Hand-over note after the visit to the band saw builder

The customer sells automatic sawing cells and wants a floor-mounted six-axis arm with a two-finger gripper. It lifts sawn slugs of round bar out of the saw, turns them through a cleaning station and sets them down on the far side. He expects 600 cells a year.

- Load: 12 kg at the flange, tool included, with its centre of mass up to 100 mm in front of the flange and 50 mm off its axis.
- Slugs: Ø80 to Ø100 mm, up to 5 kg, gripped round the rim. A slug must not drop if the air fails.
- Reach: 1,454 mm from the vertical axis to the wrist centre.
- Speeds from base to flange: 260, 230, 260, 470, 470 and 700°/s. The arm turns at least 300° about the vertical.
- Repeatability: ±0.1 mm at the flange.
- The forearm enters the saw through a door 240 mm wide. Nothing may hang along the arm where a bar end can catch it; a short loop at the hand is accepted.
- Mass: 185 kg at most, complete with gripper, for the customer's hoist.
- Surroundings: coolant jets and swarf, IP65, an unheated hall at 0 to 40 °C.
- It stands on the customer's round console, held by four M16 screws from inside on a 332 mm circle. The console has a door, so there is access from below.
- Other tools must fit too: flange to ISO 9409-1-50-4-M6, and a dozen signal wires for the user at the forearm.
- Supply: 200 V three-phase, 3 kVA, from a separate control cabinet; air at 0.6 MPa in 6 mm hose.

We build it as any robot maker would: our own machining, sheet metal work, assembly and paint shop, with outside foundries, moulders, forges, extruders, heat treaters and grinders, and the usual trade in drives, bearings, pneumatics and electrical parts.

## Design

## What the load asks of the shoulder

The reach is split into 150 mm from the vertical axis to the shoulder, 600 mm of lower arm, and a forearm whose wrist lies 688 mm ahead of the elbow axis and 150 mm above it. That gives 150 + 600 + √(688² + 150²) = 1,454 mm.

Stretched out level, the load's centre is 1.5 m from the shoulder. With estimated masses of 17 kg for the lower arm, 14 kg for the elbow, 13 kg for the forearm and 2.4 kg for the wrist, J2 must hold 177 + 50 + 93 + 134 + 31 = 485 N m. Each kilogram at the elbow costs J2 another 6 N m, so the castings beyond the shoulder are aluminium. Base and turret sit on or near the vertical axis and are cast iron.

## Which side the arm stands on

A lower arm in the middle of the turret looks natural. But the J2 drive takes 103 mm from motor flange to output face, and the motor another 175 mm. Beside a centred hub 80 mm wide, the motor would end 315 mm from the middle, as the output sits 3 mm deep in the hub. With the arm on one side, its hub from 80 to 160 mm, the motor ends at 195 mm on the other. The elbow brings the forearm back to the middle plane, so the load stays in line with the turret's axis.

The price is twist. J1 can put up to 890 N m into the arm. The section at its waist is a closed box with 10 mm walls round about 4,200 mm², so the shear is 890,000 / (2 × 4,200 × 10) = 11 MPa. The Ø46 access hole raises this locally, to an estimated 50 MPa, so it sits in a thick pad. Whether the casting bears J1's reversals there for life has to be worked out.

## Motors that stay out of the way

The J1 motor hangs in the base, where its cables never twist. J2's 1.5 kW motor drives its reducer directly. J1 and J3 need hollow middles for the harness, so their motors stand beside the axis and drive through spur pairs. J4's 400 W motor drives by belt.

For the wrist, shafts from behind the elbow would fill the 22 mm bore of J4 that the harness needs. A J6 motor inside the wrist reaches 30 mm each side of the tool axis, while J5's reducer begins at 24 mm, and its cables would have to cross J5. So two 200 W motors lie across the forearm and drive by belts along its two sides. J6's belt turns a pair of mitre gears in the wrist. That couples J6 to J5 by one motor turn per turn of J5, which the controller corrects.

## Torque, axis by axis

- J1 lifts no weight. Its 1,200 N m peak on about 71 kg m² gives 17 rad/s², so 260°/s takes under 0.3 s. Its main bearing allows 1,760 N m of tilt and sees about 1,200 at J2's peak.
- J2 needs 485 N m and has 538 rated, 1,030 peak.
- J3 needs about 195 N m and has 232 rated, 590 peak.
- J4 and J5 each need about 26 N m with the load at its limit, against 51 and 33 rated.
- J6 needs 12 × 9.81 × 0.05 = 5.9 N m against 22 rated.

J4's bearing allows 880 N m; the forearm tilts it with a little over 100 N m at rest and an estimated 440 at J3's peak.

The motors turn at up to 6,000 rpm. J5 comes closest: 470°/s × 76.5 is 5,990 rpm. J6 needs 5,830, and 5,910 when J5 also runs at full speed.

J1 to J4 have cycloidal reducers, J5 and J6 strain-wave gears. The spur pairs are bought ground and matched: 0.08 mm of backlash at J1's centre gear becomes about ±0.03 mm at full reach.

## A harness through four joints

An outside dress pack would catch on bar ends. The harness therefore rises through J1, leaves the turret by a side duct, enters the arm on the J2 axis, and passes through J3 and J4. Fixed tubes keep it from grease and turning shafts, and acetal liners round the mouths at J3 and J4. Tie posts spread the twist: 275, 190, 195 and 355° a metre at J1 to J4, for cable that bears 360.

Two air lines and 14 user wires end at the forearm. The gripper's hoses and sensor leads hang free, in a tied loop, and short hoses and leads join the valve under the forearm to its fittings.

## Holding a slug without air

A Ø56 piston with a Ø10 rod pulls with 0.6 × π/4 × (56² − 10²) = 1,431 N. It moves 18 mm while a wedge moves each jaw 16 mm, which without friction would give 805 N a pad. We count on about 360 N. The vee pads stand 1.4 mm open on a Ø80 slug and 11.6 mm on a Ø100 one. They are hardened and serrated: lifting 5 kg at 1 g needs 98 N, or a friction of 0.14 on two pads. A Ø40 piston would leave 180 N a pad and need 0.27, which on wet steel is no margin. The larger one makes the body 70 mm thick instead of 50, and the gripper 0.3 kg heavier. The controller keeps J5 within ±125°, where the body and its fittings clear the forearm and the plugs under it by about 10 mm. It also keeps a loaded hand within 1 g, as J1 at full speed and reach gives 3.7. A pilot-operated check valve on the closing port traps the air.

## Stops that must be made stronger

J1 to J3 end on polyurethane sleeves over Ø20 pins of 42CrMo4. J2's peak torque with the arm's weight behind it puts about 15.5 kN on its pin. At 9.5 mm from the socket this bends the pin with 190 MPa. It also presses the socket's mouth with 15,500 / (20 × 26) × (4 + 6 × 9.5 / 26) = 185 MPa, while cast A356 yields at about 165 even when heat-treated, so the arm's sockets must be made deeper or bushed with steel. The controller brakes before the stops; after a full-speed crash, pin and sleeve are changed. They must still halt the arm in that crash: before release, pins, sockets, sleeves and lugs have to be sized and crash-tested for it, at J1 for ½ × 71 × 4.54² = 730 J. Over the sleeve's 5 mm that would be 730 / 0.005 = 146,000 N, which the arm would not survive, so the buffers must give way much further; J1 can spare 21° a side for it.

## Making 600 a year

At this volume, patterns and cores pay where steel dies would not. The housings and covers are sand castings with 1.2° of draft and 2 mm of stock on machined faces. The lower arm, elbow and forearm are cored boxes. Opposed faces are bored in few clampings, since motor and reducer must line up.

Brackets and flat covers are laser-cut S235. Tubes, shafts, pulleys and flanges are turned. Jaws and fingers are milled. Diamond pins clock the reducers, so each link goes on in one position. Motors, reducers, gears, belts, bearings, seals, plugs and valves are bought.

## Building and reaching it again

Tubes, pins and most seals go into the loose pieces on the bench. Then come base, turret, J2 drive and lower arm. The forearm with its wrist is built onto the elbow on the bench, and the elbow is hung on the arm. The harness is threaded from the base with its plugs on, largest first, and the covers are closed behind it.

The J1 motor comes out through a 130 × 190 mm hatch, from inside the console. The wrist motors unplug behind the left forearm cover. The J4 belt is laid on, and its tension read, through a window, but changing it means drawing the harness back through J4.

## Check against the brief

- 12 kg at the stated offset: met on rated torque at all axes but J2, which is to be checked on weighed parts. Its margin of about 10% rests on estimated masses, and each kilogram of guards on the forearm takes 10 of its 53 N m.
- Reach 1,454 mm: met.
- Speeds: met with an empty gripper, J5 with almost no reserve; missed with a slug, as with one held as far out as it goes, 1.76, 1.61, 1.01, 0.31 and 0.31 m from the axes of J1 to J5, the limit of 1 g leaves them about 135, 140, 180, 320 and 320°/s. The customer must be asked whether his cycle allows this; if not, the gripper needs more force.
- Turn of 300°: met, stops at ±171°.
- Repeatability ±0.1 mm: to be tested.
- Door of 240 mm: met for the forearm, 216 mm over fittings and screw heads, which leaves 24 mm for the guard over the valve's hoses and for clearance; the hose loop moves with J6 and is to be tested.
- Nothing to catch along the arm: missed in part. The harness is inside, but the tool loop starts under the forearm, and the valve's short hoses and the shoulder's vent hose lie outside. Before release, sheet guards must enclose these hoses, the valve's leads and the start of the loop, which has to stay free at the hand; how far they can reach before they meet the bent wrist, or the lower arm when the forearm is folded and rolled, has to be worked out.
- Mass 185 kg: met, 166 kg estimated with console plate and gripper.
- IP65: missed for dust, to be tested for water. The shoulder cover's vent hose ends under the turret, behind a 3 mm ring gap, and is the place to aim the jet. Nothing in it holds back fine dust, so it must get a vent membrane.
- 0 to 40 °C: to be tested; the liners' press fits are sized for 0 °C.
- Console and air supply: met, with four M16 threads on a 332 mm circle, open from below, and fittings for 6 mm hose; the grip is reckoned at 0.6 MPa.
- Tool flange: met for bolt circle, recess and dowel; missed for the outside, which is Ø80, so tools must centre in the recess. Those made for the standard's Ø63 outside need an intermediate plate, which must be drawn before release and moves the load outward. Its own screws share the bolt circle with the tool's, so their angles and its thickness have to be worked out.
- Signal wires: met for another tool, with 14; the gripper's valve and switches use some of them.
- 3 kVA: to be tested on the real cycle, as 4.55 kW of motors are installed.
- Slugs of Ø80 to 100: met for travel; grip on 5 kg asks for a friction of 0.14. Grip on wet slugs, also when a stop drops the brakes, and holding without air are to be tested.

Known weak spots are the 2.5 mm wall behind the J5 reducer's seat, which the mitre gear's way leaves in the wrist, and J4's cable twist, close to its limit. The wall's stress at J5's peak has to be worked out, and the cable run through J4's full range for its life; if it fails, its posts must stand further apart.

The changes required before release are not yet in the model: it still has the stops with 5 mm sleeves and plain 26 mm sockets, and it lacks the sheet guards, the vent membrane and the intermediate plate.

design.py (build123d, millimetres) builds the pieces and their assembly, and ends with product, the parts list, where each made piece names the folder of its shop programs. Its other words: bodies: what moves as one, the first standing still; joins: how the copies of a body hold; joints: a tree, each at 0 in the pose drawn; stops: copies that meet at the end of a range; loops: pins that close a linkage; couples: gears, screws, belts and cables; cables: drawn only; order: each copy with the way it comes from, and how far; show: about six seconds of the product at work; stands: false if it is held, hung or bolted down; mounted: what a wall, door or bench holds; along: threaded on before the wire is fixed; yearly: how many are made in a year; spec: the ratings, loads, sizes and flows of such a product; drives: what moves each axis; tools: tool points with their payload. Part 1 of 6:

FILE: design.py
"""Six-axis handling arm, 12 kg payload and 1454 mm reach, with a pneumatic two-finger gripper.

Each link has a frame of its own: x along the shoulder and elbow axes, y forward, z up.
"""

import functools
import math
from dataclasses import dataclass, replace
from typing import NamedTuple

from build123d import *


# ---------------------------------------------------------------- axes
J2_Y, J2_Z = 150, 450  # shoulder axis, from the turret's axis and the floor
ARM_LENGTH = 600
J4_Z, WRIST_Y = 150, 688  # roll axis over the elbow axis; wrist centre in front of it
FLANGE_Y = 100  # tool flange from the wrist centre
A1, A2, A3, A4, A5, A6 = 21, 12, -53.5, 6, -34, 46
J1_MIDDLE = 180  # the side opposite the connectors
J1_STOPS, J2_STOPS, J3_STOPS = (-171, 171), (-161, 91), (-87, 122)  # the buffers meet their lugs, just beyond the controller's limits

TURRET = Rot(0, 0, A1)
ARM = TURRET * Pos(0, J2_Y, J2_Z) * Rot(A2, 0, 0)
ELBOW = ARM * Pos(0, 0, ARM_LENGTH) * Rot(A3, 0, 0)
FOREARM = ELBOW * Pos(0, 0, J4_Z) * Rot(0, A4, 0)
WRIST = FOREARM * Pos(0, WRIST_Y, 0) * Rot(A5, 0, 0)
HAND = WRIST * Pos(0, FLANGE_Y, 0) * Rot(0, A6, 0) * Rot(-90, 0, 0)  # z along the tool, x along the jaws
FLOOR = Location()

# ---------------------------------------------------------------- house sizes
STOCK = 2  # machining stock on castings
DRAFT = 1.2
COVER_WALL = 4
SPOT_FACE = 1
LEAD = 0.6  # lead-in chamfer of seats and spigots
RAMP = 1  # length of the cone that leads up to a press fit
SLIP, J1_SLIP = 0.04, 0.06  # play of a spigot in its seat: h7 in H7; in H8 for the largest
BORED = 100  # seats over this size are finished with the end mill
BEARING_GRIP, SHAFT_GRIP = 0.01, 0.005  # interference of a pressed bearing ring; k5 on a shaft of 12
SNUG = 0.02  # play of a shaft in a hub
DIAMOND_GRIP, DIAMOND_PLAY = {4: 0.014, 5: 0.014, 6: 0.016, 10: 0.02}, 0.06  # a diamond pin: interference of its shank by diameter, p6 in H7; play of its head
DIAMOND_LAND = 1 / 6  # width of the head's two lands against its diameter: its hole may stray 0.18 along the relief
RUN = 0.1  # play of a guide, and between the parts of a bought unit
POINT, JIG_POINT = 140, 118  # drill points
METRIC = {3: (0.5, 3.4, 6.5), 4: (0.7, 4.5, 8), 5: (0.8, 5.5, 9.5), 6: (1, 6.6, 11), 8: (1.25, 9, 14), 10: (1.5, 11, 18), 12: (1.75, 13.5, 20), 16: (2, 18, 32)}  # pitch, clearance hole, counterbore
CAP_HEADS = {3: (5.5, 2.5), 4: (7, 3), 5: (8.5, 4), 6: (10, 5), 8: (13, 6), 10: (16, 8), 16: (24, 14)}  # ISO 4762: head, key
AIR_PORT_THREAD = (10, 1)  # M10 x 1
MOTOR_RING, MOTOR_RING_RECESS = 1.5, (4.2, 1.15)  # O-ring round a motor's pilot: cord; recess over the pilot, and its depth
TIE_POST, TIE_EYE = (8, 10, 4), (3.4, 6)  # diameter, height, length of its M4 stud; diameter and height of its eye
BUFFER_D, BUFFER_H, BUFFER_HEAD = 30, 18, (26, 3)  # a polyurethane sleeve under the head of a stop pin
STOP_PIN_D, PIN_SOCKET, SOCKET_FLOOR, STOP_SCREW = 20, 26, 10, 6  # the socket takes the blow; the screw only keeps the pin in it
BUFFER_BOSS, STOP_LUG_X = 36, 76  # the lugs of J2 and J3 reach this far toward the arm
ON_FLOOR = (Align.CENTER, Align.CENTER, Align.MIN)


# ---------------------------------------------------------------- outlines
# An outline is a list of corners (u, v, r), counter-clockwise: circles joined by their tangents. A negative r is a hollow.
def polar(r, angle, centre=(0, 0)):
    return centre[0] + r * math.cos(math.radians(angle)), centre[1] + r * math.sin(math.radians(angle))


def ring(d, count, start=0, centre=(0, 0)):
    return tuple(polar(d / 2, start + 360 * k / count, centre) for k in range(count))


def grid(u, v, centre=(0, 0)):
    return tuple((centre[0] + a * u, centre[1] + b * v) for a, b in ((1, -1), (1, 1), (-1, 1), (-1, -1)))


def circle(d, centre=(0, 0)):
    return [(*centre, d / 2)]


def oblong(w, h, r, centre=(0, 0)):
    return [(*spot, r) for spot in grid(w / 2 - r, h / 2 - r, centre)]


def mirrored(right):
    """The whole outline from its right half, listed upward."""
    return [*right, *((-u, v, r) for u, v, r in reversed(right) if u)]


def inset(corners, by):
    return [(u, v, r - by) for u, v, r in corners]


def shrunk(corners, factor, about):
    return [(about[0] + (u - about[0]) * factor, about[1] + (v - about[1]) * factor, r * factor) for u, v, r in corners]


def between(first, second, part):
    return [tuple(a + (b - a) * part for a, b in zip(p, q)) for p, q in zip(first, second)]


def moved(points, to=(0, 0), angle=0):
    """Spots or corners, turned about the origin and then shifted."""
    c, s = math.cos(math.radians(angle)), math.sin(math.radians(angle))
    return [(to[0] + u * c - v * s, to[1] + u * s + v * c, *rest) for u, v, *rest in points]


def arcs(corners):
    """Each corner's arc: centre, radius, the direction of the outward normal at its start, and its sweep."""
    if len(corners) == 1:
        return [(corners[0][:2], corners[0][2], 0, 360)]
    normals = [math.degrees(math.atan2(b[1] - a[1], b[0] - a[0]) - math.acos((a[2] - b[2]) / math.dist(a[:2], b[:2]))) for a, b in zip(corners, [*corners[1:], corners[0]])]
    return [((u, v), r, normals[k - 1], (normals[k] - normals[k - 1]) % 360 - 360 * (r < 0)) for k, (u, v, r) in enumerate(corners)]


def sketch(corners):
    if len(corners) == 1:
        return Face(Wire.make_circle(corners[0][2], Plane((*corners[0][:2], 0))))
    bends = [[polar(r, start + sweep * k / 2, centre) for k in range(3)] for centre, r, start, sweep in arcs(corners)]
    return Face(Wire([edge for a, b in zip(bends, [*bends[1:], bends[0]]) for edge in (Edge.make_three_point_arc(*a), Edge.make_line(a[2], b[0]))]))


def smooth(corners, count=56):
    """The outline as one closed spline, from the middle of its first corner: a loft of these has one face."""
    wire = sketch(corners).outer_wire()
    _, r, _, sweep = arcs(corners)[0]
    start = r * math.radians(sweep) / 2 / wire.length
    return Face(Wire([Edge.make_spline([wire.position_at((start + k / count) % 1) for k in range(count)], periodic=True, parameters=list(range(count + 1)))]))


@dataclass(frozen=True)
class Side:
    """A flat face. It looks along its plane's normal (way 1) or against it; -side is the same face seen from behind."""

    plane: Plane
    way: int = 1

    def __neg__(self):
        return Side(self.plane, -self.way)

    @property
    def normal(self):
        return self.plane.z_dir * self.way

    def up(self, height):
        return Side(self.plane.offset(self.way * height), self.way)

    def place(self, u=0, v=0, turn=0):
        return self.plane.location * Pos(u, v) * Rot(0, 0, turn) * Rot(0 if self.way > 0 else 180, 0, 0)


def x_face(x):  # sketches in y, z
    return Side(Plane.YZ.offset(x))


def y_face(y):  # sketches in x, z
    return Side(Plane.XZ.offset(-y), -1)


def z_face(z):  # sketches in x, y
    return Side(Plane.XY.offset(z))


def facing(point, normal):
    return Side(Plane(point, z_dir=normal))


def radial(x, r, angle, centre=(0, 0)):
    """On a round body that lies along x, looking outward."""
    return facing((x, *polar(r, angle, centre)), (0, *polar(1, angle)))


# ---------------------------------------------------------------- bodies
def prism(side, corners, low, high):
    with BuildPart() as part:
        extrude(side.up(low).plane * sketch(corners), high - low, dir=side.normal)
    return part.part


def stepped(side, rows, blends=()):
    """Straight from outline to outline: rows of (height, corners). blends: (height, radius) of the edges to round."""
    with BuildPart() as part:
        loft([side.up(height).plane * sketch(corners) for height, corners in rows], ruled=True)
        for height, radius in blends:
            level = side.up(height).plane
            fillet([e for e in part.edges() if all(abs(level.to_local_coords(e @ t).Z) < 1e-4 for t in (0, 0.5, 1))], radius)
    return part.part


def drafted(side, corners, low, high, edge=0):
    """Widest on the side, which is the parting, with draft toward both ends and their edges rounded."""
    ends = [h for h in (low, high) if h]
    rows = [(h, inset(corners, abs(h) * math.tan(math.radians(DRAFT)))) for h in sorted((0, *ends))]
    return stepped(side, rows, [(h, edge) for h in ends if edge])


def flowing(side, rows, count=18):
    """A smooth body through rows of (height, corners), lofted at even steps on curves that never overshoot them."""
    flat = [[height, *(size for corner in corners for size in corner)] for height, corners in rows]
    steps = [math.hypot(b[0] - a[0], max(abs(q - p) for p, q in zip(a[1:], b[1:]))) for a, b in zip(flat, flat[1:])]
    rates = [[(q - p) / h for p, q in zip(a, b)] for a, b, h in zip(flat, flat[1:], steps)]
    slopes = [rates[0], *([2 * p * q / (p + q) if p * q > 0 else 0 for p, q in zip(a, b)] for a, b in zip(rates, rates[1:])), rates[-1]]
    sections = []
    for i in range(count):
        s, k = i * sum(steps) / (count - 1), 0
        while k < len(steps) - 1 and s > steps[k]:
            s, k = s - steps[k], k + 1
        t, h = s / steps[k], steps[k]
        row = [(1 + 2 * t) * (1 - t) ** 2 * a + t * (1 - t) ** 2 * h * p + t * t * (3 - 2 * t) * b + t * t * (t - 1) * h * q for a, b, p, q in zip(flat[k], flat[k + 1], slopes[k], slopes[k + 1])]
        sections.append(side.up(row[0]).plane * smooth(list(zip(row[1::3], row[2::3], row[3::3]))))
    with BuildPart() as part:
        loft(sections)
    return part.part


def domed(side, rim, crown, height, low=-STOCK):
    """A dome from the rim's outline, on a quarter ellipse, to the flat crown's."""
    turns = [math.radians(4 + 80 * k / 8) for k in range(9)]
    with BuildPart() as part:
        loft([
            side.up(low + (height - low) * (math.sin(t) - math.sin(turns[0])) / (math.sin(turns[-1]) - math.sin(turns[0]))).plane
            * smooth(between(crown, rim, (math.cos(t) - math.cos(turns[-1])) / (math.cos(turns[0]) - math.cos(turns[-1]))))
            for t in turns
        ])
    return part.part


def revolved(profile):
    """A round body about z from its half section: points (r, z), or (r, z, radius) where a corner is rounded."""
    with BuildPart() as part:
        with BuildSketch(Plane.XZ) as half:
            Polygon(*[p[:2] for p in profile], align=None)
            for r, z, *radius in profile:
                if radius:
                    fillet(half.vertices().sort_by_distance((r, z, 0))[0], radius[0])
        revolve(axis=Axis.Z)
    return part.part


def bosses(side, spots, d, low, high):
    return [prism(side, circle(d, spot), low, high) for spot in spots]


# ---------------------------------------------------------------- machined features
@dataclass(frozen=True)
class Flat:
    """A milled face: all that stands over the side within the outline comes off. band: how far in from the outline there is metal."""

    name: str
    side: Side
    corners: list
    band: float = 0
    height: float = STOCK + 3

    def tools(self):
        return [prism(self.side, self.corners, 0, self.height)]


@dataclass(frozen=True)
class Pocket(Flat):
    """A milled pocket or step, with walls on the outline."""


@dataclass(frozen=True)
class Seat:
    """A round seat, sunk from the side. open: the diameter that is free already. fit: H7, with a lead-in."""

    name: str
    side: Side
    d: float
    depth: float
    centre: tuple = (0, 0)
    open: float = 0
    fit: bool = True

    def tools(self):
        r, lead = self.d / 2, LEAD * self.fit
        mouth = [(r, -lead), (r + lead, 0)] if self.fit else [(r, 0)]
        return [self.side.place(*self.centre) * revolved([(0, -self.depth), (r, -self.depth), *mouth, (0, 0)])]


@dataclass(frozen=True)
class Holes:
    """Like holes, sunk from the side. kind: drilled, through, flat (a counterbore or spot face), reamed (through), blind (reamed) or sunk (a countersink). thread: its depth."""

    name: str
    side: Side
    spots: tuple
    d: float
    depth: float
    kind: str = "drilled"
    thread: float = 0
    pitch: float = 0
    point: float = POINT

    @property
    def step(self):
        return self.pitch or METRIC[self.d][0]

    @property
    def drill(self):
        return round(round((self.d - self.step) / 0.05) * 0.05, 2) if self.thread else self.d

    def tools(self):
        r, core = self.d / 2, self.drill / 2
        tip = core / math.tan(math.radians(self.point / 2)) * (self.kind in ("drilled", "blind"))
        wall = [(r, -self.thread), (core, -self.thread), (core, -self.depth)] if 0 < self.thread < self.depth else [(r, -self.depth)]
        tool = revolved([(0, 0), (r, 0), (0, -r)] if self.kind == "sunk" else [(0, 0), (r, 0), *wall, (0, -self.depth - tip)])
        return [self.side.place(*spot) * tool for spot in self.spots]


def tapped(name, side, spots, size, depth, through=False, pitch=0):
    if through:
        return Holes(name, side, tuple(spots), size, depth, "through", depth, pitch)
    return Holes(name, side, tuple(spots), size, depth + math.ceil(2 * (pitch or METRIC[size][0])), "drilled", depth, pitch)


@dataclass(frozen=True, eq=False)
class Bolts:
    """Like screws across one joint. side: the face that they draw together, looking toward their heads; grip: from there to the heads."""

    name: str
    body: str
    frame: Location
    side: Side
    spots: tuple
    size: int
    length: int
    grip: float
    standard: str = "ISO4762"
    dowel: tuple = ()  # where a diamond pin clocks the joint
    pilot: tuple = (0, 0)  # the middle of the spigot that centres it

    @property
    def bought(self):
        return f"{self.standard} M{self.size}x{self.length}"

    @property
    def places(self):
        return [self.frame * self.side.up(self.grip).place(*spot) for spot in self.spots]

    @property
    def pin(self):  # the dowel's diameter and length
        return (4, 8) if self.size < 5 else (5, 10)

    def seen_from(self, frame):
        """The same screws for a piece that is placed there, with its z along them."""
        seats = [frame.inverse() * self.frame * self.side.place(*spot) for spot in (*self.spots, self.dowel)]
        side = Side(Plane.XY.offset(round(seats[0].position.Z, 6)), round(seats[0].z_axis.direction.Z))
        *spots, dowel = ((round(seat.position.X, 6), round(seat.position.Y, 6)) for seat in seats)
        return replace(self, frame=frame, side=side, spots=tuple(spots), dowel=self.dowel and dowel)

    def pinned(self, under_heads=False, through=0):
        """The dowel's hole in the tapped piece, or in the one under the heads; through: that piece's thickness."""
        d, length = self.pin
        if through:
            return Holes(self.name + " dowel", self.side.up(through), (self.dowel,), d, through, "reamed")
        return Holes(self.name + " dowel", -self.side if under_heads else self.side, (self.dowel,), d, length / 2 + 1, "blind")

    def tapped(self, through=0):
        return tapped(self.name, self.side, self.spots, self.size, through or math.ceil(self.length - self.grip + 1.5 * METRIC[self.size][0]), bool(through))

    def cleared(self, sunk=0):
        """Clearance holes, under counterbores or spot faces of that depth."""
        _, clear, bore = METRIC[self.size]
        sinks = [Holes(self.name + " heads", self.side.up(self.grip + sunk), self.spots, bore, sunk, "flat")] if sunk else []
        return [*sinks, Holes(self.name, self.side.up(self.grip), self.spots, clear, self.grip, "through")]

    def spot_faced(self):
        """Clearance holes, drilled from the face of the joint, and spot faces under the heads."""
        faces, holes = self.cleared(SPOT_FACE)
        return [faces, replace(holes, side=-self.side, depth=self.grip + SPOT_FACE)]


def recesses(bolts, outline, height, wall=0):
    """Cast recesses for the heads of a cover's screws, open toward its outline; with wall, the metal round them, down to the rim."""
    rim, width, bodies = sketch(outline).outer_wire(), METRIC[bolts.size][2] + 1 + 2 * wall, []
    low = -10 if wall else bolts.grip + SPOT_FACE
    for u, v in bolts.spots:
        outward = (rim.closest_points(Vertex(u, v, 0))[0] - Vector(u, v)).normalized() * 20
        shape = slot(width, (u, v), (u + outward.X, v + outward.Y))
        bodies.append(stepped(bolts.side, [(low, shape), (height, inset(shape, (low - height) * math.tan(math.radians(DRAFT))))]))
    return bodies


def ring_recess(pad, pilot, centre):
    return Seat("O-ring recess", pad, pilot + MOTOR_RING_RECESS[0], MOTOR_RING_RECESS[1], centre, pilot, False)


def post_seat(side, *spots):
    """Spot faces and threads for posts that the harness is tied to."""
    return [Holes("post face", side.up(STOCK + 1), spots, TIE_POST[0] + 2, STOCK + 1, "flat"), tapped("tie post", side, spots, 4, TIE_POST[2] + 1)]


def buffer_seat(side, *spots):
    return [*(Seat("pin socket", side, STOP_PIN_D, PIN_SOCKET, spot) for spot in spots), tapped("stop pin", side.up(-PIN_SOCKET), spots, STOP_SCREW, SOCKET_FLOOR, True)]


def zeroing(side, spot=(0, 0), d=5, depth=7, point=JIG_POINT):
    """Each axis has such a hole in both its links. With one pin through both (J1, J2), or a gauge with two pins across them, its encoder is set to zero."""
    return Holes("zeroing", side, (spot,), d, depth, "blind", point=point)


def grease_way(side, d, depth):
    """The thread for a plug, and the way behind it, to that depth under the side."""
    return [tapped("grease plug", side.up(2), ((0, 0),), 8, 10), Holes("grease way", side.up(-9), ((0, 0),), d, depth - 9)]


def machine(cuts):
    """Takes the features off the piece that is being built."""
    add([tool for cut in cuts for tool in cut.tools()], mode=Mode.SUBTRACT)


def blend(part, radius):
    """Rounds the edges where the last body met the piece."""
    fillet(part.edges(Select.NEW), radius)


class Turned(NamedTuple):
    """A round piece about z. From start on, its outside and its bore run in steps of (diameter, end); outside corners are chamfered, small steps ramped.
    lead: the length of a cone at the start, which opens a seal's lip. bell: the radius of the bore's mouth there."""

    start: float
    outside: tuple
    bore: tuple = ()
    chamfer: float = 0.4
    lead: float = 0
    bell: float = 0

    @property
    def end(self):
        return self.outside[-1][1]

    def contour(self, inside=False):
        steps, way = (self.bore, -1) if inside else (self.outside, 1)
        points, c = [], self.chamfer
        for k, (d, end) in enumerate(steps):
            r, begin = d / 2, steps[k - 1][1] if k else self.start
            over = [way * (d - steps[n][0]) if 0 <= n < len(steps) else math.inf for n in (k - 1, k + 1)]
            points += [(r - way * c, begin), (r, begin + c)] if over[0] > 4 * c else [(r, begin + RAMP * (-2 * c <= over[0] < 0))]
            points += [(r, end - c), (r - way * c, end)] if over[1] > 4 * c else [(r, end - RAMP * (-2 * c <= over[1] < 0))]
        if self.lead and not inside:
            points[:2] = [*((r - self.lead / 5, z) for r, z in points[:2]), (points[1][0], points[1][1] + self.lead)]
        if self.bell and inside:
            points[:2] = [(points[1][0], self.start, self.bell)]
        return points

    def solid(self):
        return revolved([*self.contour(), *reversed(self.contour(True) or [(0, self.start), (0, self.end)])])


class Plate(NamedTuple):
    """A laser-cut plate on z = 0: its outline, and the outlines that are cut out of it."""

    thickness: float
    outline: list
    windows: tuple = ()

    def solid(self):
        with BuildPart() as part:
            with BuildSketch():
                add(sketch(self.outline))
                for corners in self.windows:
                    add(sketch(corners), mode=Mode.SUBTRACT)
            extrude(amount=self.thickness)
        return part.part


def circles(d, spots):
    return tuple(circle(d, spot) for spot in spots)


def slot(d, start, end):
    return [(*start, d / 2), (*end, d / 2)]


def machined(blank, cuts=()):
    with BuildPart() as part:
        add(blank.solid())
        if cuts:
            machine(cuts)
    return part.part


# ---------------------------------------------------------------- bought drives
class Plug(NamedTuple):
    """A keyed circular plug. Those for power fit no signal socket."""

    name: str
    d: int
    length: int
    thread: int


PLUG, SMALL_POWER_PLUG, LARGE_POWER_PLUG = Plug("Plug", 15, 42, 12), Plug("Power plug M15", 18, 42, 15), Plug("Power plug M23", 28, 72, 23)
PLUG_THREAD = (1, 5)  # pitch, length
SOCKET_RISE, SOCKET_RECESS, GROMMET = 15.5, 16, (9, 2)  # of an angled socket's axis over the motor's frame; of a side socket's face under it; round a lead


class LatchedPlug(NamedTuple):
    """A keyed rectangular plug, and the receptacle for it on a motor's lead: the receptacle's section."""

    kind: str
    w: float
    h: float

    @property
    def name(self):
        return f"{self.kind} lead plug"


POWER_LEAD, ENCODER_LEAD = LatchedPlug("Power", 16, 11.6), LatchedPlug("Encoder", 14.6, 9)  # 2 x 3 contacts at 4.2; 2 x 4 at 3


class Motor(NamedTuple):
    """An AC servo motor with brake and encoder. Its flange's face is z = 0, the shaft points up.
    outlet: its sockets are angled toward the flange or look sideways, both on the side toward -y, or they are in its rear; or it has flying leads there."""

    watts: int
    square: int
    corner: int
    pilot: int
    pcd: int
    screw: int
    flange: int
    length: int
    shaft: int
    shoulder: float  # the motors are ordered with short shafts
    end: float
    grams: int
    outlet: str
    plugs: tuple  # power with brake; encoder

    @property
    def spots(self):
        return ring(self.pcd, 4, 45)

    @property
    def cup(self):  # length of the brake, and of the encoder
        return round(self.square * 0.3)

    @property
    def sockets(self):  # the face that carries them; the places for power with brake, and for the encoder
        rear = -self.length
        if self.outlet == "angled":
            return z_face(rear + self.cup), tuple((side * self.square / 5, -self.square / 2 - SOCKET_RISE) for side in (-1, 1))
        if self.outlet == "side":
            return -y_face(SOCKET_RECESS - self.square / 2), tuple((side * self.square / 5, rear + self.cup / 2) for side in (-1, 1))
        return -z_face(rear), tuple(polar(side * self.square / 4, 90 * (self.outlet == "rear")) for side in (-1, 1))


PILOT_LENGTH, SHAFT_SHOULDER, SHAFT_END = 3, 5, 21.5
MOTOR_1500 = Motor(1500, 100, 12, 95, 115, 8, 10, 175, 19, SHAFT_SHOULDER, SHAFT_END, 6200, "angled", (LARGE_POWER_PLUG, PLUG))
MOTOR_750 = Motor(750, 80, 14, 70, 90, 6, 10, 126, 19, SHAFT_SHOULDER, SHAFT_END, 3000, "side", (SMALL_POWER_PLUG, PLUG))
MOTOR_400 = Motor(400, 60, 6, 50, 70, 4, 6, 108, 14, 9, 23, 1500, "rear", (SMALL_POWER_PLUG, PLUG))
MOTOR_200 = Motor(200, 60, 6, 50, 70, 4, 6, 97, 11, SHAFT_SHOULDER, 19, 1100, "leads", (POWER_LEAD, ENCODER_LEAD))
KEYS = {11: (4, 10, 2.5, 1.8), 12: (4, 10, 2.5, 1.8), 14: (5, 10, 3, 2.3), 19: (6, 14, 3.5, 2.8)}  # DIN 6885, by shaft: width, length, depth in the shaft and in the hub


class Reducer(NamedTuple):
    """A reducer with its own main bearing. The face of its case that seats is z = 0, and its output looks up."""

    flange: tuple  # diameter, thickness
    front: tuple  # diameter and top of the case over the flange
    spigot: tuple  # diameter and length of the case under the flange
    output: tuple  # diameter, rear face, front face
    shaft: tuple  # input: diameter, bore, rear end, front end
    ratio: float
    grams: tuple  # case, output, input
    tilt: int  # N m that the main bearing allows


J1_REDUCER = Reducer((222, 18), (186, 51), (186, 11), (170, -11, 58), (76, 52, -19, 46), 32.5, (3500, 9900, 1200), 1760)
J2_REDUCER = Reducer((160, 17), (160, 17), (130, 53), (124, -53, 21), (34, 19, -77, 0), 141, (1300, 5750, 350), 1660)
J3_REDUCER = Reducer((140, 21), (140, 21), (116, 33), (104, -33, 25), (56, 36, -41, 14), 81, (1450, 2800, 550), 980)
J4_REDUCER = Reducer((125, 17), (125, 17), (125, 0), (92, -16, 28), (40, 31, -24, 22), 49, (720, 1900, 180), 880)  # the forearm's weight tilts it with 100 N m, J3's peak with 440
J5_REDUCER = Reducer((90, 18), (90, 18), (90, 0), (70, 2.5, 29), (20, 12, 0.5, 25.5), 50, (245, 470, 35), 90)
J6_REDUCER = Reducer((104, 7), (88, 32), (78, 6), (70, -6, 36), (20, 15, -43, 26), 50, (400, 655, 70), 180)
RING_CORD = 2  # O-rings under the flanges of J1 to J3, which share the grease of their castings; the others are sealed units

# ---------------------------------------------------------------- spur stages and belts
# The gears come with their reducers, as matched pairs whose flanks are ground after hardening. Each is this much thin: J1's mesh leaves 0.03 each way at full reach
MODULE, BACKLASH = 1.5, 0.04
J1_TEETH, J3_TEETH = (26, 88), (32, 48)  # pinion, centre gear
J1_OFFSET, J3_OFFSET = MODULE * sum(J1_TEETH) / 2, MODULE * sum(J3_TEETH) / 2
PINION_W, GEAR_W, GEAR_RECESS = 17, 10, 3
MOTOR_WALL = 10  # from a motor's flange to its gear case
BELT_PITCH, BELT_W, BELT_BACK, BELT_LINE = 5, 9, 1.7, 0.57  # HTD 5M
GROOVE_R, GROOVE_DEPTH, GROOVE_FLARE, TIP_R = 1.6, 2.16, 6, 0.48  # the groove of ISO 13050 H5M: its flanks open by this angle, and run into the rim on this radius
PULLEY_W, PULLEY_FLANGE, PULLEY_RIM = 14.5, 1.7, 2.5  # 11.1 between the flanges of a pair
TOOTH_STOCK = 0.4  # on the radius of a blank: the rim is milled with the grooves
J4_TEETH, J5_TEETH = (20, 30), (16, 24)  # motor, driven; J6 has the smallest pulley at both ends
J4_CENTRES, J5_CENTRES, J6_CENTRES = 49.4, 250, 172.5  # for belts of 225, 600 and 425
MITRE_TEETH, MITRE_FACE, MITRE_BACK = 26, 7, 36

# ================================================================ base
PLATE_D, PLATE_T = 376, 16  # the console's top plate; its thickness is one diameter of the floor bolts
PLATE_ANCHORS, ANCHOR_THREAD = ring(332, 4), 16  # tapped for screws from inside the console, which end flush with the plate's top
FOOT_BOLT, FOOT_R, FOOT_FLANK, FOOT_TOP, FOOT_CROWN = 115, 22, 143, 32, 4
FOOT = [corner for k in range(4) for corner in moved([(FOOT_FLANK - 130, 0, 130), (FOOT_BOLT, FOOT_BOLT, FOOT_R)], angle=90 * k)]
BASE_R, BASE_RIM_R, BASE_TOP, BASE_WALL = 135, 143, 248, 8
BASE_FLARE = (208, 236)  # where the wall swells to the rim
BOX_W, BOX_Y, BOX_TOP, BOX_WALL = 198, 175, 228, 10  # connector box
BOX_RIM = (16, 4)  # the flange that takes the connector plate: its width, and how far it stands out at each side
BOX_WINDOW = (158, 122, 8)
PANEL_W, PANEL_H, PANEL_T, PANEL_Z = 190, 156, 4, 120
LIFT_BOSS, LIFT_BOSS_D, LIFT_BOSS_X = (-80, 65), 34, 140
LIFT_THREAD = (12, 23)  # size and depth, for DIN 580 M12 eye bolts
FLOOR_WASHER = (17, 30, 3)  # ISO 7089 M16
FOOT_DOWELS, FOOT_DOWEL_D, FOOT_DOWEL_LENGTH = ((84, -127), (-127, 84)), 10, 30  # a round one and a diamond pin, so that any base fits any plate
J1_SEAT, J1_MOTOR_Z = 232, 194
J1_CASE_D, J1_PINION_ROOM = 142, 48  # gear case
J1_TUBE, J1_SEAL = (50, 44), (50, 58, 4)
J1_CEILING = J1_SEAT - J1_REDUCER.spigot[1] - 0.5
J1_MOTOR = -z_face(J1_MOTOR_Z)
PANEL = y_face(BOX_Y)
DATUM, DATUM_PAD, DATUM_W = -y_face(-FOOT_FLANK - 2), oblong(16, 40, 3, (4 - FOOT_FLANK, 14)), 100  # pad on the foot's front
J1_BUFFER, BASE_LUG, BASE_LUG_W = (0, 160), oblong(40, 30, 4, (152, 231)), 20  # the turret's buffer meets this lug on the box from both sides
J1_ZERO = (-78, -130)  # in the turret's rear lug
BASE_POSTS = J1_MOTOR, (-88, 15), (88, 15)  # in the ceiling

FLOOR_BOLTS = Bolts("floor bolts", "base", FLOOR, z_face(PLATE_T), grid(FOOT_BOLT, FOOT_BOLT), 16, 35, FOOT_TOP + FLOOR_WASHER[2] - PLATE_T)
J1_CASE_BOLTS = Bolts("J1 case", "base", FLOOR, z_face(J1_SEAT), ring(204, 12, 15), 8, 25, 9.5, dowel=polar(102, 0))
J1_MOTOR_BOLTS = Bolts("J1 motor", "base", FLOOR, J1_MOTOR, tuple(moved(MOTOR_1500.spots, (0, J1_OFFSET))), 8, 20, MOTOR_1500.flange)
PANEL_BOLTS = Bolts("connector plate", "base", FLOOR, PANEL, (*grid(78, 70, (0, PANEL_Z)), (0, PANEL_Z + 70), (0, PANEL_Z - 70)), 5, 12, PANEL_T)
EARTH_BOLT = Bolts("earth screw", "base", FLOOR, -y_face(-BASE_R), ((0, 52),), 5, 12, 0)
J1_GREASE_Z = 213
J1_PLUGS = [facing((0, BOX_Y, J1_GREASE_Z), (0, 1, 0)), facing((BASE_R, 0, J1_GREASE_Z), (1, 0, 0))]  # grease inlet and drain; the outlet is in the turret

BASE_CUTS = [
    Flat("foot", -z_face(PLATE_T), oblong(350, 370, 40, (0, 10)), 100),
    Pocket("motor pad", J1_MOTOR, oblong(104, 104, 12, (0, J1_OFFSET)), height=STOCK + 1),
    Seat("motor pilot", J1_MOTOR, MOTOR_1500.pilot, PILOT_LENGTH + 1, (0, J1_OFFSET)),
    ring_recess(J1_MOTOR, MOTOR_1500.pilot, (0, J1_OFFSET)),
    Seat("pinion room", J1_MOTOR.up(-PILOT_LENGTH - 1), J1_PINION_ROOM, J1_CEILING - J1_MOTOR_Z - PILOT_LENGTH - 0.5, (0, J1_OFFSET), fit=False),
    replace(J1_MOTOR_BOLTS, spots=J1_MOTOR_BOLTS.spots[:2]).tapped(),
    replace(J1_MOTOR_BOLTS, spots=J1_MOTOR_BOLTS.spots[2:]).tapped(MOTOR_WALL + STOCK),
    Holes("floor bolts", -z_face(PLATE_T), FLOOR_BOLTS.spots, METRIC[16][1], FOOT_TOP + FOOT_CROWN - PLATE_T, "through"),
    Holes("dowels", -z_face(PLATE_T), FOOT_DOWELS, FOOT_DOWEL_D, FOOT_TOP + FOOT_CROWN - PLATE_T, "reamed"),
    Flat("rim", z_face(BASE_TOP), circle(2 * BASE_RIM_R + 10), 42),
    Seat("room for the flange", z_face(BASE_TOP), J1_REDUCER.flange[0] + 4, BASE_TOP - J1_SEAT, open=J1_REDUCER.spigot[0] - 2 * STOCK, fit=False),
    Seat("reducer seat", z_face(J1_SEAT), J1_REDUCER.spigot[0], J1_SEAT - J1_CEILING, open=J1_CASE_D - 2 * STOCK),
    Seat("gear case", z_face(J1_CEILING), J1_CASE_D, J1_CEILING - J1_MOTOR_Z - MOTOR_WALL, open=J1_TUBE[0] - STOCK, fit=False),
    Seat("seal seat", z_face(J1_MOTOR_Z + MOTOR_WALL), J1_SEAL[1], J1_SEAL[2], open=J1_TUBE[0] - STOCK),
    Seat("tube way", z_face(J1_MOTOR_Z + MOTOR_WALL - J1_SEAL[2]), J1_TUBE[0] + 2, MOTOR_WALL - J1_SEAL[2] + STOCK + 1, open=J1_TUBE[0] - STOCK, fit=False),
    J1_CASE_BOLTS.tapped(),
    J1_CASE_BOLTS.pinned(),
    zeroing(z_face(BOX_TOP), *moved([J1_ZERO], angle=J1_MIDDLE), 8, 14, POINT),
    *post_seat(*BASE_POSTS),
    Holes("washer faces", z_face(FOOT_TOP + FOOT_CROWN + 1), FLOOR_BOLTS.spots, METRIC[16][2], FOOT_CROWN + 1, "flat"),
    Flat("connector face", PANEL, oblong(BOX_W + 30, BOX_TOP + 26, 36, (0, BOX_TOP / 2 + 5)), 70),
    PANEL_BOLTS.tapped(BOX_WALL),
    *(tapped("grease plug", side.up(3), ((0, 0),), 8, 12) for side in J1_PLUGS),
    *(Holes("grease way", side.up(-10), ((0, 0),), 6, BOX_Y - 9 - J1_OFFSET - J1_PINION_ROOM / 2, "through") for side in J1_PLUGS),
    EARTH_BOLT.tapped(BASE_WALL + 1),
    Flat("datum face", DATUM, oblong(DATUM_W + 20, 36, 10, (0, 24)), height=STOCK + 2),
    tapped("datum screws", DATUM, ((-15, 26), (15, 26)), 8, 9),
    *(tapped("lifting eye", side, (LIFT_BOSS,), *LIFT_THREAD) for side in (x_face(LIFT_BOSS_X), -x_face(-LIFT_BOSS_X))),
]


@functools.cache
def base_body():
    low, top = PLATE_T - STOCK, BASE_TOP + STOCK
    with BuildPart() as part:
        extrude(Plane.XY.offset(low) * sketch(FOOT), FOOT_TOP + FOOT_CROWN + 1 - low)
        with BuildSketch(Plane.XZ):  # the foot's top falls to both sides, for draft
            Polygon((-150, 0), (150, 0), (150, FOOT_TOP + 1), (0, FOOT_TOP + FOOT_CROWN), (-150, FOOT_TOP + 1), align=None)
        extrude(amount=BOX_Y, both=True, mode=Mode.INTERSECT)
        skirt = [(BASE_R + 6, low), (BASE_R + 6, FOOT_TOP), (BASE_R, FOOT_TOP + 9, 10)]
        add(Rot(0, 0, 90) * revolved([(0, low), *skirt, (BASE_R, BASE_FLARE[0], 40), (BASE_RIM_R, BASE_FLARE[1], 20), (BASE_RIM_R, top), (0, top)]))
        add(drafted(x_face(0), circle(LIFT_BOSS_D + 2, LIFT_BOSS), -LIFT_BOSS_X, LIFT_BOSS_X, 3))
        blend(part, 4)
        box = drafted(x_face(0), oblong(140, BOX_TOP + 20, 12, (BOX_Y - 55, BOX_TOP / 2 - 10)), -BOX_W / 2, BOX_W / 2, 6)
        bounds = prism(z_face(low), oblong(BOX_W + 20, 2 * (BOX_Y + STOCK), 5), 0, BOX_TOP)
        add(box & bounds)
        add(drafted(x_face(0), oblong(2 * BOX_RIM[0], BOX_TOP + 20, 4, (BOX_Y, BOX_TOP / 2 - 10)), -BOX_W / 2 - BOX_RIM[1], BOX_W / 2 + BOX_RIM[1], 2) & bounds)
        add(drafted(x_face(0), DATUM_PAD, -DATUM_W / 2, DATUM_W / 2) & bounds)
        add(drafted(x_face(0), BASE_LUG, -BASE_LUG_W / 2, BASE_LUG_W / 2))
    return part.part


@functools.cache
def base_room():
    ceiling, r = J1_MOTOR_Z - STOCK, BASE_R - BASE_WALL
    floor, case, spigot, flange = J1_MOTOR_Z + MOTOR_WALL + STOCK, J1_CASE_D / 2 - STOCK, J1_REDUCER.spigot[0] / 2 - STOCK, J1_REDUCER.flange[0] / 2
    tube = (J1_TUBE[0] - STOCK) / 2
    with BuildPart() as part:
        add(revolved([(0, 0), (r, 0), (r, ceiling, 6), (tube, ceiling), (tube, floor), (case, floor), (case, J1_CEILING + STOCK), (spigot, J1_CEILING + STOCK), (spigot, J1_SEAT + STOCK), (flange, J1_SEAT + STOCK), (flange, BASE_TOP + 10), (0, BASE_TOP + 10)]))
        add(prism(z_face(0), oblong(BOX_W - 2 * BOX_WALL, 110, 8, (0, BOX_Y - BOX_WALL - 55)), 0, ceiling))
        add(prism(PANEL, oblong(*BOX_WINDOW, (0, PANEL_Z)), -BOX_WALL - 5, 10))
    return part.part


def make_base():
    with BuildPart() as part:
        add(base_body())
        add(base_room(), mode=Mode.SUBTRACT)
        machine(BASE_CUTS)
    return part.part


MOTOR_HATCH_AT = (0, 45)
MOTOR_HATCH = oblong(130, 190, 12, MOTOR_HATCH_AT)  # the J1 motor is unplugged and changed from inside the console
BOTTOM_OUTLINE, BOTTOM_T = oblong(158, 206, 12), 4  # the cover that seals the hatch
BOTTOM_SPOTS = tuple((side * 72, y) for side in (1, -1) for y in (-84, 0, 84))
BOTTOM_DEPTH, BOTTOM_PLAY = 7, 0.5  # it lies sunk in the plate's underside, with its screws' heads
BOTTOM_SEAT = -z_face(BOTTOM_DEPTH)
BOTTOM_BOLTS = Bolts("bottom cover", "base", FLOOR, BOTTOM_SEAT, tuple(moved(BOTTOM_SPOTS, MOTOR_HATCH_AT)), 4, 10, BOTTOM_T, "ISO7380")
BOTTOM_RECESS = Pocket("cover's recess", BOTTOM_SEAT, moved(inset(BOTTOM_OUTLINE, -BOTTOM_PLAY), MOTOR_HATCH_AT), 15, BOTTOM_DEPTH)
BOTTOM_THREADS = BOTTOM_BOLTS.tapped(PLATE_T - BOTTOM_DEPTH)
BOTTOM_COVER = Plate(BOTTOM_T, BOTTOM_OUTLINE, circles(METRIC[4][1], BOTTOM_SPOTS))
CONSOLE = Plate(PLATE_T, circle(PLATE_D), (MOTOR_HATCH,))
CONSOLE_CUTS = [
    FLOOR_BOLTS.tapped(PLATE_T),
    Holes("dowels", z_face(PLATE_T), FOOT_DOWELS, FOOT_DOWEL_D, PLATE_T, "reamed"),
    tapped("anchors", z_face(PLATE_T), PLATE_ANCHORS, ANCHOR_THREAD, PLATE_T, True)]


def make_console_plate():
    return machined(CONSOLE, [*CONSOLE_CUTS, BOTTOM_RECESS, BOTTOM_THREADS])


def make_bottom_cover():
    return machined(BOTTOM_COVER)


# ================================================================ turret
DECK_R, DECK_Z = 144, (251, 272)
DRUM = [(0, 0, 141), (99, 24, 40), (0, 26, 40), (-63, 20, 44), (0, -35, 107)]
DRUM_TOP, DRUM_WALL, DRUM_RIM = 378, 8, (16, 18)  # rim: width, depth
J1_FACE, J1_WEB = J1_SEAT + J1_REDUCER.output[2], 16
PEDESTAL = [  # z; corners at the right, front, left and rear
    (266, [(7, 0, 130), (0, 9, 133), (-9, 0, 133), (0, -5, 130)]),
    (300, [(12, 30, 100), (0, 48, 102), (-30, 14, 107), (0, 0, 100)]),
    (340, [(16, 80, 60), (0, 108, 64), (-40, 56, 68), (0, 40, 60)]),
    (400, [(12, 130, 38), (0, 165, 40), (-44, 90, 32), (0, 70, 40)]),
]
PEDESTAL_WALL, CABLE_SLOT = 10, oblong(44, 66, 8, (-46, J2_Y - 7))  # the slot leads the cables up to the J2 motor
BUTTRESS = [(250, 250, 8), (250, 420, 8), (78, 420, 8), (39, 385, -30), (-16, 323, -48), (-56, 262, 8)]  # the pedestal from the side
SHOULDER_X, J2_SEAT, J2_MOTOR_X = -78, 62, -20  # faces for the cover, the reducer and the motor
J2_FLOOR = J2_SEAT - J2_REDUCER.spigot[1] - 1
SHOULDER_R, SHOULDER_BOX_END, SHOULDER_WALL = 81, 10, 9
J2_AXIS = (J2_Y, J2_Z)
CREST_X, CREST_R, CREST_ENDS = (36, 55), 112, (44, 124)  # rail for blocks that narrow J2's range
CREST_HOLES_R, J2_ZERO_ANGLE = 98, 72
CREST_HOLES = tuple(polar(CREST_HOLES_R, angle, J2_AXIS) for angle in (45, 60, 105, 120))
J2_BUFFER = (96, 113)  # radius and angle on the arm
J2_LUGS = [  # in front; and behind, where it stands on the drum
    moved(outline, J2_AXIS, J2_BUFFER[1] + stop)
    for outline, stop in zip((oblong(34, 26.6, 4, (91, -27)), [(70, 17.5, 4), (93.5, 17.5, 4), (103, 40, 4), (70, 48, 4)]), J2_STOPS)]
FRONT_LUG, FRONT_LUG_W = oblong(50, 46, 4, (155, 264)), 40  # carries J1's buffer
DUCT_X, DUCT_WALL = 200, 9
DUCT_BOSS = oblong(104, 100, 26, (-7, 304))
DUCT_RIM_SPOTS = ((-51, 304), (-7, 262))  # the cover's screws that stand over the boss
DUCT_DOWELS, DUCT_DOWEL = ((-45, 319), (31, 289)), (6, 14)  # a round one and a diamond pin put the duct's tube on the J2 axis
LUG, LUG_X = oblong(60, 22, 4, (-112, 264)), -95  # rear lug on the deck
VENT_BOSS, VENT_X, VENT_SPOTS = [(-62, 326, 16), (-82, 326, 16)], -110, ((-62, 326), (-82, 326))
EYE_BOSS, EYE_X = oblong(40, 34, 8, (-10, 360)), -119
RIB_BOSS, RIB_X = moved(mirrored([(22, -19, 3), (22, -13, 3), (25, 3, -12), (2, 14, 11)]), (-72, 281)), -113  # its foot flares into the deck
SHOULDER_HALF = 82
J2_PLUGS = [facing((-5, J2_Y + SHOULDER_HALF, J2_Z + z), (0, 1, 0)) for z in (-30, 30)]  # grease inlet and drain; the outlet is in the arm
J1_PASSAGE = (10, (0, 63))  # old grease leaves through the reducer's output, and by a way in the link; diameter and place
J1_OUTLET_Y, J1_OUTLET_Z = 148, J1_FACE + J1_WEB / 2
J1_OUTLET = facing((0, J1_OUTLET_Y, J1_OUTLET_Z), (0, 1, 0))
TURRET_POSTS = z_face(J1_FACE + J1_WEB), (90, -6), (-75, 10)  # for the arm's harness, and for the J2 motor's cables
BREATHER_ANGLE, BREATHER_Z = 141, 261.5
DECK_PORT = facing((*polar(DECK_R - 0.5, BREATHER_ANGLE), BREATHER_Z), (*polar(1, BREATHER_ANGLE), 0))


def shoulder_outline(half, top, low, keel, keel_half, by=0):
    return inset(moved(mirrored([(keel_half - 24, 24 - keel, 24), (half - 24, 24 - low, 24), (half - 24, top - 36, 24), (0, top - 70, 70)]), J2_AXIS), by)


SHOULDER = shoulder_outline(SHOULDER_HALF, SHOULDER_HALF, 70, 92, 57)
J1_OUTPUT_BOLTS = Bolts("J1 output", "turret", TURRET, z_face(J1_FACE), tuple(polar(55, 135 + 33.75 * k) for k in range(9)), 10, 30, J1_WEB, dowel=polar(70, 270))
J2_CASE_BOLTS = Bolts("J2 case", "turret", TURRET, x_face(J2_SEAT), ring(146, 16, 11.25, J2_AXIS), 6, 25, 10.5, dowel=polar(73, 0, J2_AXIS), pilot=J2_AXIS)
J2_MOTOR_BOLTS = Bolts("J2 motor", "turret", TURRET, -x_face(J2_MOTOR_X), tuple(moved(MOTOR_1500.spots, J2_AXIS)), 8, 20, MOTOR_1500.flange)
LID_BOLTS = Bolts("lid", "turret", TURRET, z_face(DRUM_TOP), (*(polar(133, a) for a in (-75, -45, -10)), polar(32, 50, DRUM[1]), polar(36, 135, DRUM[3]), *(polar(99, a, (0, -35)) for a in (178, 205, 242))), 5, 12, 5)
SHOULDER_BOLTS = Bolts("shoulder cover", "turret", TURRET, -x_face(SHOULDER_X), tuple(moved(((70, 55), (-70, 55), (-71, -54), (71, -54)), J2_AXIS)), 5, 20, 10)
VENT_PLUGS = Bolts("vent plugs", "turret", TURRET, -x_face(VENT_X), VENT_SPOTS, 8, 8, 0, "ISO7380")
DUCT_BOLTS = Bolts("duct tray", "turret", TURRET, x_face(DUCT_X), grid(32, 30, (-7, 304)), 5, 16, 6)

TURRET_CUTS = [
    Flat("underside", -z_face(DECK_Z[0]), circle(2 * DECK_R + 10), 56),
    Flat("front lug", -z_face(DECK_Z[0]), oblong(FRONT_LUG_W + 10, 50, 10, J1_BUFFER), height=STOCK + 1),
    *buffer_seat(-z_face(DECK_Z[0]), J1_BUFFER),
    Seat("reducer pilot", -z_face(J1_FACE - 2 * STOCK), J1_REDUCER.output[0], 2 * STOCK, open=J1_TUBE[0] - 2 * STOCK),
    Seat("tube bore", -z_face(J1_FACE), J1_TUBE[0], J1_WEB + 1, open=J1_TUBE[0] - 2 * STOCK),
    J1_OUTPUT_BOLTS.pinned(True),
    Holes("grease passage", -z_face(J1_FACE), J1_PASSAGE[1:], J1_PASSAGE[0], J1_OUTLET_Z - J1_FACE + 3),
    *grease_way(J1_OUTLET, 6, J1_OUTLET_Y - J1_PASSAGE[1][1]),
    Flat("lid face", z_face(DRUM_TOP), inset(DRUM, -1), 20, STOCK + 1),
    Seat("collar face", z_face(J1_FACE + J1_WEB + STOCK + 1), J1_TUBE[0] + 10, STOCK + 1, open=J1_TUBE[0] - 2 * STOCK, fit=False),
    *J1_OUTPUT_BOLTS.cleared(STOCK + 1),
    LID_BOLTS.tapped(),
    Flat("J2 face", x_face(J2_SEAT), circle(2 * SHOULDER_R + 4, J2_AXIS), 22, STOP_LUG_X - J2_SEAT + 1),
    Seat("J2 reducer seat", x_face(J2_SEAT), J2_REDUCER.spigot[0], J2_SEAT - J2_FLOOR, J2_AXIS, MOTOR_1500.pilot - 2 * STOCK),
    Seat("motor pilot", x_face(J2_FLOOR), MOTOR_1500.pilot, J2_FLOOR - J2_MOTOR_X + STOCK + 1, J2_AXIS, MOTOR_1500.pilot - 2 * STOCK),  # bored in one clamping with the reducer's seat
    J2_CASE_BOLTS.tapped(),
    J2_CASE_BOLTS.pinned(),
    Flat("duct face", x_face(DUCT_X), inset(DUCT_BOSS, -10), 45),
    DUCT_BOLTS.tapped(),
    Holes("duct dowels", x_face(DUCT_X), DUCT_DOWELS, DUCT_DOWEL[0], 9, "blind"),  # reamed in one clamping with the reducer's seat
    Holes("room for screw tips", x_face(DUCT_X), DUCT_RIM_SPOTS, 5, 2),
    Flat("cover face", -x_face(SHOULDER_X), inset(SHOULDER, -1.5), 30, 30),
    Pocket("motor pad", -x_face(J2_MOTOR_X), oblong(104, 104, 12, J2_AXIS), 12, STOCK + 1),
    ring_recess(-x_face(J2_MOTOR_X), MOTOR_1500.pilot, J2_AXIS),
    J2_MOTOR_BOLTS.tapped(),
    *(tapped("grease plug", side.up(0.5), ((0, 0),), 8, 9) for side in J2_PLUGS),
    *(Holes("grease way", side.up(-10), ((0, 0),), 5, 38, "through") for side in J2_PLUGS),
    *post_seat(*TURRET_POSTS),
    SHOULDER_BOLTS.tapped(),
    Holes("stop rail", x_face(CREST_X[1] + 1), CREST_HOLES, 9, CREST_X[1] - CREST_X[0] + 2, "through"),
    Holes("zeroing", x_face(CREST_X[1] + 1), (polar(CREST_HOLES_R, J2_ZERO_ANGLE, J2_AXIS),), 8, CREST_X[1] - CREST_X[0] + 2, "reamed"),
    VENT_PLUGS.tapped(),
    Holes("zeroing face", z_face(DECK_Z[1] + 3), (J1_ZERO,), 16, 2, "flat"),
    Holes("zeroing", -z_face(DECK_Z[0]), (J1_ZERO,), 8, DECK_Z[1] + 2 - DECK_Z[0], "reamed"),
    Holes("breather face", DECK_PORT.up(1), ((0, 0),), 17, 1, "flat"),
    tapped("breather", DECK_PORT, ((0, 0),), AIR_PORT_THREAD[0], 8, pitch=AIR_PORT_THREAD[1]),
    Holes("breather way", DECK_PORT.up(-9), ((0, 0),), 5, DECK_R - 12 - J1_REDUCER.front[0] / 2, "through"),
]


def crest(low, high):
    with BuildPart() as part:
        with BuildSketch(Plane.YZ.offset(low)) as rail:
            with Locations(J2_AXIS):
                Circle(CREST_R)
            Polygon(J2_AXIS, *(polar(2 * CREST_R, a, J2_AXIS) for a in (CREST_ENDS[0] - 7, 90, CREST_ENDS[1] + 7)), align=None, mode=Mode.INTERSECT)
            fillet(rail.vertices().sort_by(Axis.Y)[1:], 10)
        extrude(amount=high - low, taper=DRAFT)
    return part.part


def drum():
    with BuildPart() as part:
        add(prism(z_face(0), DRUM, DECK_Z[0] - 20, DRUM_TOP + 20))
        add(drafted(x_face(0), DUCT_BOSS, 0, DUCT_X + STOCK))
        blend(part, 6)
        for corners, end in ((VENT_BOSS, VENT_X), (EYE_BOSS, EYE_X), (RIB_BOSS, RIB_X)):
            add(drafted(x_face(0), corners, end, 0, 1.5))
            blend(part, 2)
        split(bisect_by=z_face(DRUM_TOP + STOCK).plane, keep=Keep.BOTTOM)
        split(bisect_by=z_face(DECK_Z[0] + 1).plane, keep=Keep.TOP)
    return part.part


@functools.cache
def turret_body():
    low = DECK_Z[0] - STOCK
    with BuildPart() as part:
        add(Rot(0, 0, 90) * revolved([(0, low), (DECK_R, low), (DECK_R, DECK_Z[1], 2.5), (0, DECK_Z[1] + 8)]))
        add(drum())
        add(flowing(z_face(0), PEDESTAL, 10) & drafted(x_face(0), BUTTRESS, -160, 160))
        add(stepped(x_face(0), [(SHOULDER_X - STOCK, inset(SHOULDER, 1.6)), (0, SHOULDER), (SHOULDER_BOX_END + 8, inset(SHOULDER, 0.4))], [(SHOULDER_BOX_END + 8, 12)]))
        add(drafted(x_face(0), circle(2 * SHOULDER_R, J2_AXIS), 0, J2_SEAT + STOCK))
        add(crest(*CREST_X))
        add(drafted(x_face(0), LUG, LUG_X, 0, 1.5))
        add(drafted(x_face(0), FRONT_LUG, -FRONT_LUG_W / 2, FRONT_LUG_W / 2) & prism(z_face(low), circle(100, J1_BUFFER), 0, 50))
        for corners in J2_LUGS:
            add(drafted(x_face(0), corners, 0, STOP_LUG_X))
        add(drafted(x_face(0), oblong(22, 38, 3, (68, DRUM_TOP - 20)), -56, STOP_LUG_X - 2))  # web between drum and pedestal
    return part.part


@functools.cache
def turret_room():
    web, under = J1_FACE + J1_WEB + STOCK, J1_FACE - 2 * STOCK
    case, tube = J1_REDUCER.front[0] / 2 + 4, J1_TUBE[0] / 2 - STOCK
    pilot, spigot, step = MOTOR_1500.pilot / 2 - STOCK, J2_REDUCER.spigot[0] / 2 - STOCK, J2_FLOOR + STOCK
    with BuildPart() as part:
        add(revolved([(0, DECK_Z[0] - 10), (case, DECK_Z[0] - 10), (case, under, 3), (tube, under), (tube, web + 5), (0, web + 5)]))
        add(prism(z_face(0), inset(DRUM, DRUM_WALL), web, DRUM_TOP - DRUM_RIM[1]))
        add(prism(z_face(0), inset(DRUM, DRUM_RIM[0]), web, DRUM_TOP + 10))
        way = prism(z_face(0), oblong(144, 200, 6, (0, 132)), web, DRUM_TOP - DRUM_RIM[1]) + prism(z_face(0), CABLE_SLOT, web, J2_Z - 68)
        add(flowing(z_face(0), [(z, inset(corners, PEDESTAL_WALL)) for z, corners in PEDESTAL], 10) & way)
        add(prism(x_face(0), inset(DUCT_BOSS, DUCT_WALL + 4), case + 9, DUCT_X + 10) - bosses(x_face(0), (*DUCT_BOLTS.spots, *DUCT_DOWELS), 16, DUCT_X - 22, DUCT_X + 10))
        add(prism(x_face(0), inset(SHOULDER, SHOULDER_WALL + 2), SHOULDER_X - 10, J2_MOTOR_X - STOCK) - bosses(x_face(0), SHOULDER_BOLTS.spots, 16, SHOULDER_X - 10, J2_MOTOR_X))
        add(x_face(0).place(*J2_AXIS) * revolved([(0, J2_MOTOR_X - 5), (pilot, J2_MOTOR_X - 5), (pilot, step), (spigot, step), (spigot, J2_SEAT + 10), (0, J2_SEAT + 10)]))
    return part.part


def make_turret():
    with BuildPart() as part:
        add(turret_body())
        add(turret_room(), mode=Mode.SUBTRACT)
        machine(TURRET_CUTS)
    return part.part


# ---------------------------------------------------------------- turret lid
LID, LID_CROWN = z_face(DRUM_TOP), (-10, 2)
LID_ROWS = [(-STOCK, 1.003), (5, 0.987), (9, 0.94), (15.5, 0.76), (32, 0.47), (41, 0.22)]  # height, size against the rim's
LID_ROOM = [(-STOCK - 1, 0.84), (5, 0.83), (11.5, 0.73), (27.5, 0.45), (36, 0.21)]
BLISTER, BLISTER_H = oblong(28, 30, 12, (-91, -8)), 17  # over the drum's eye boss
LID_CUTS = [Flat("rim", -LID, inset(DRUM, -5), 40), *LID_BOLTS.spot_faced()]


@functools.cache
def lid_body():
    return flowing(LID, [(height, shrunk(DRUM, size, LID_CROWN)) for height, size in LID_ROWS], 30) + drafted(LID, BLISTER, 0, BLISTER_H, 9) - recesses(LID_BOLTS, DRUM, 25)


@functools.cache
def lid_room():
    return flowing(LID, [(height, shrunk(DRUM, size, LID_CROWN)) for height, size in LID_ROOM], 14)


def make_turret_lid():
    with BuildPart() as part:
        add(lid_body())
        add(lid_room(), mode=Mode.SUBTRACT)
        machine(LID_CUTS)
    return part.part


# ---------------------------------------------------------------- shoulder cover
SHOULDER_RIM = -x_face(SHOULDER_X)
SHOULDER_ROWS = [  # from the rim; half width, top, lower corners, keel, half the keel; rounding of the end
    (-STOCK, 80.5, 80.5, 68.5, 90.5, 55.5, 0), (55, 78.5, 77, 66, 89.5, 53, 0), (86, 74, 70, 56, 88.5, 46, 0), (102, 69, 61, 43, 88, 42, 0),
    (130, 66, 57, 37, 87, 38, 0), (139, 66, 57, 37, 87, 38, 2), (145, 66, 57, 37, 87, 38, 8), (147, 66, 57, 37, 87, 38, 16)]
KEEL_PORT, KEEL_SPOT, KEEL_BOSS = -z_face(J2_Z - 86.5), (-202, 162), (20, 7)  # boss inside: width, height
SHOULDER_CUTS = [
    Flat("rim", -SHOULDER_RIM, inset(SHOULDER, -5), 36),
    *SHOULDER_BOLTS.spot_faced(),
    Holes("breather face", KEEL_PORT.up(2), (KEEL_SPOT,), 17, 2, "flat"),
    tapped("breather", KEEL_PORT, (KEEL_SPOT,), AIR_PORT_THREAD[0], KEEL_BOSS[1], True, AIR_PORT_THREAD[1]),
]


@functools.cache
def shoulder_cover_body():
    return flowing(SHOULDER_RIM, [(height, shoulder_outline(*sizes)) for height, *sizes in SHOULDER_ROWS], 30) - recesses(SHOULDER_BOLTS, SHOULDER, 125)


@functools.cache
def shoulder_cover_room():
    rows = [(height - 1 - (COVER_WALL - 1) * (height > 80), shoulder_outline(*sizes, by + COVER_WALL)) for height, *sizes, by in SHOULDER_ROWS]
    with BuildPart() as part:
        add(flowing(SHOULDER_RIM, rows, 24))
        add(recesses(SHOULDER_BOLTS, SHOULDER, 130, COVER_WALL), mode=Mode.SUBTRACT)
        add(prism(KEEL_PORT, slot(KEEL_BOSS[0], KEEL_SPOT, (KEEL_SPOT[0] - 30, KEEL_SPOT[1])), -KEEL_BOSS[1], 5), mode=Mode.SUBTRACT)
    return part.part


def make_shoulder_cover():
    with BuildPart() as part:
        add(shoulder_cover_body())
        add(shoulder_cover_room(), mode=Mode.SUBTRACT)
        machine(SHOULDER_CUTS)
    return part.part


# ---------------------------------------------------------------- side duct: it leads the harness from the turret to the J2 axis
HUB_X = (80, 160)  # faces of the arm's lower hub
DUCT = [(-33, 280, 26), (22, 280, 26), (*J2_AXIS, 68), (-72, 545, -170), (-33, 340, 26)]
TRAY_T, TRAY_NOSE = 6, HUB_X[1] + 3
J2_TUBE, J2_SEAL, NOSE_WALL = (90, 84), (90, 120, 10), 7  # the duct is sealed into the arm's hub
TRAY_BULGE = [(DUCT_X + 1, [(*J2_AXIS, 57), (62, 384, 25)]), (TRAY_NOSE, [(*J2_AXIS, 53), (126, 432, 44)])]
TRAY_WINDOW = oblong(50, 46, 16, (-7, 304))
DUCT_RIM = x_face(DUCT_X + TRAY_T)
DUCT_CROWN = [(-33, 283, 17), (8, 283, 17), (64, 362, 18), (-31, 478, -120), (-33, 335, 17)]
DUCT_ROWS = [(-STOCK, 0, 0), (7, 0.03, 0.3), (16, 0.12, 0.6), (30, 0.44, 0.6), (44, 0.86, 1), (49, 1, 7)]  # height, way from the rim to the crown, rounding
DUCT_COVER_BOLTS = Bolts("duct cover", "turret", TURRET, DUCT_RIM, (*DUCT_RIM_SPOTS, (75, 339), (-36, 358), (46, 408), *(polar(61, a, J2_AXIS) for a in (-30, 50, 130))), 4, 12, 6)
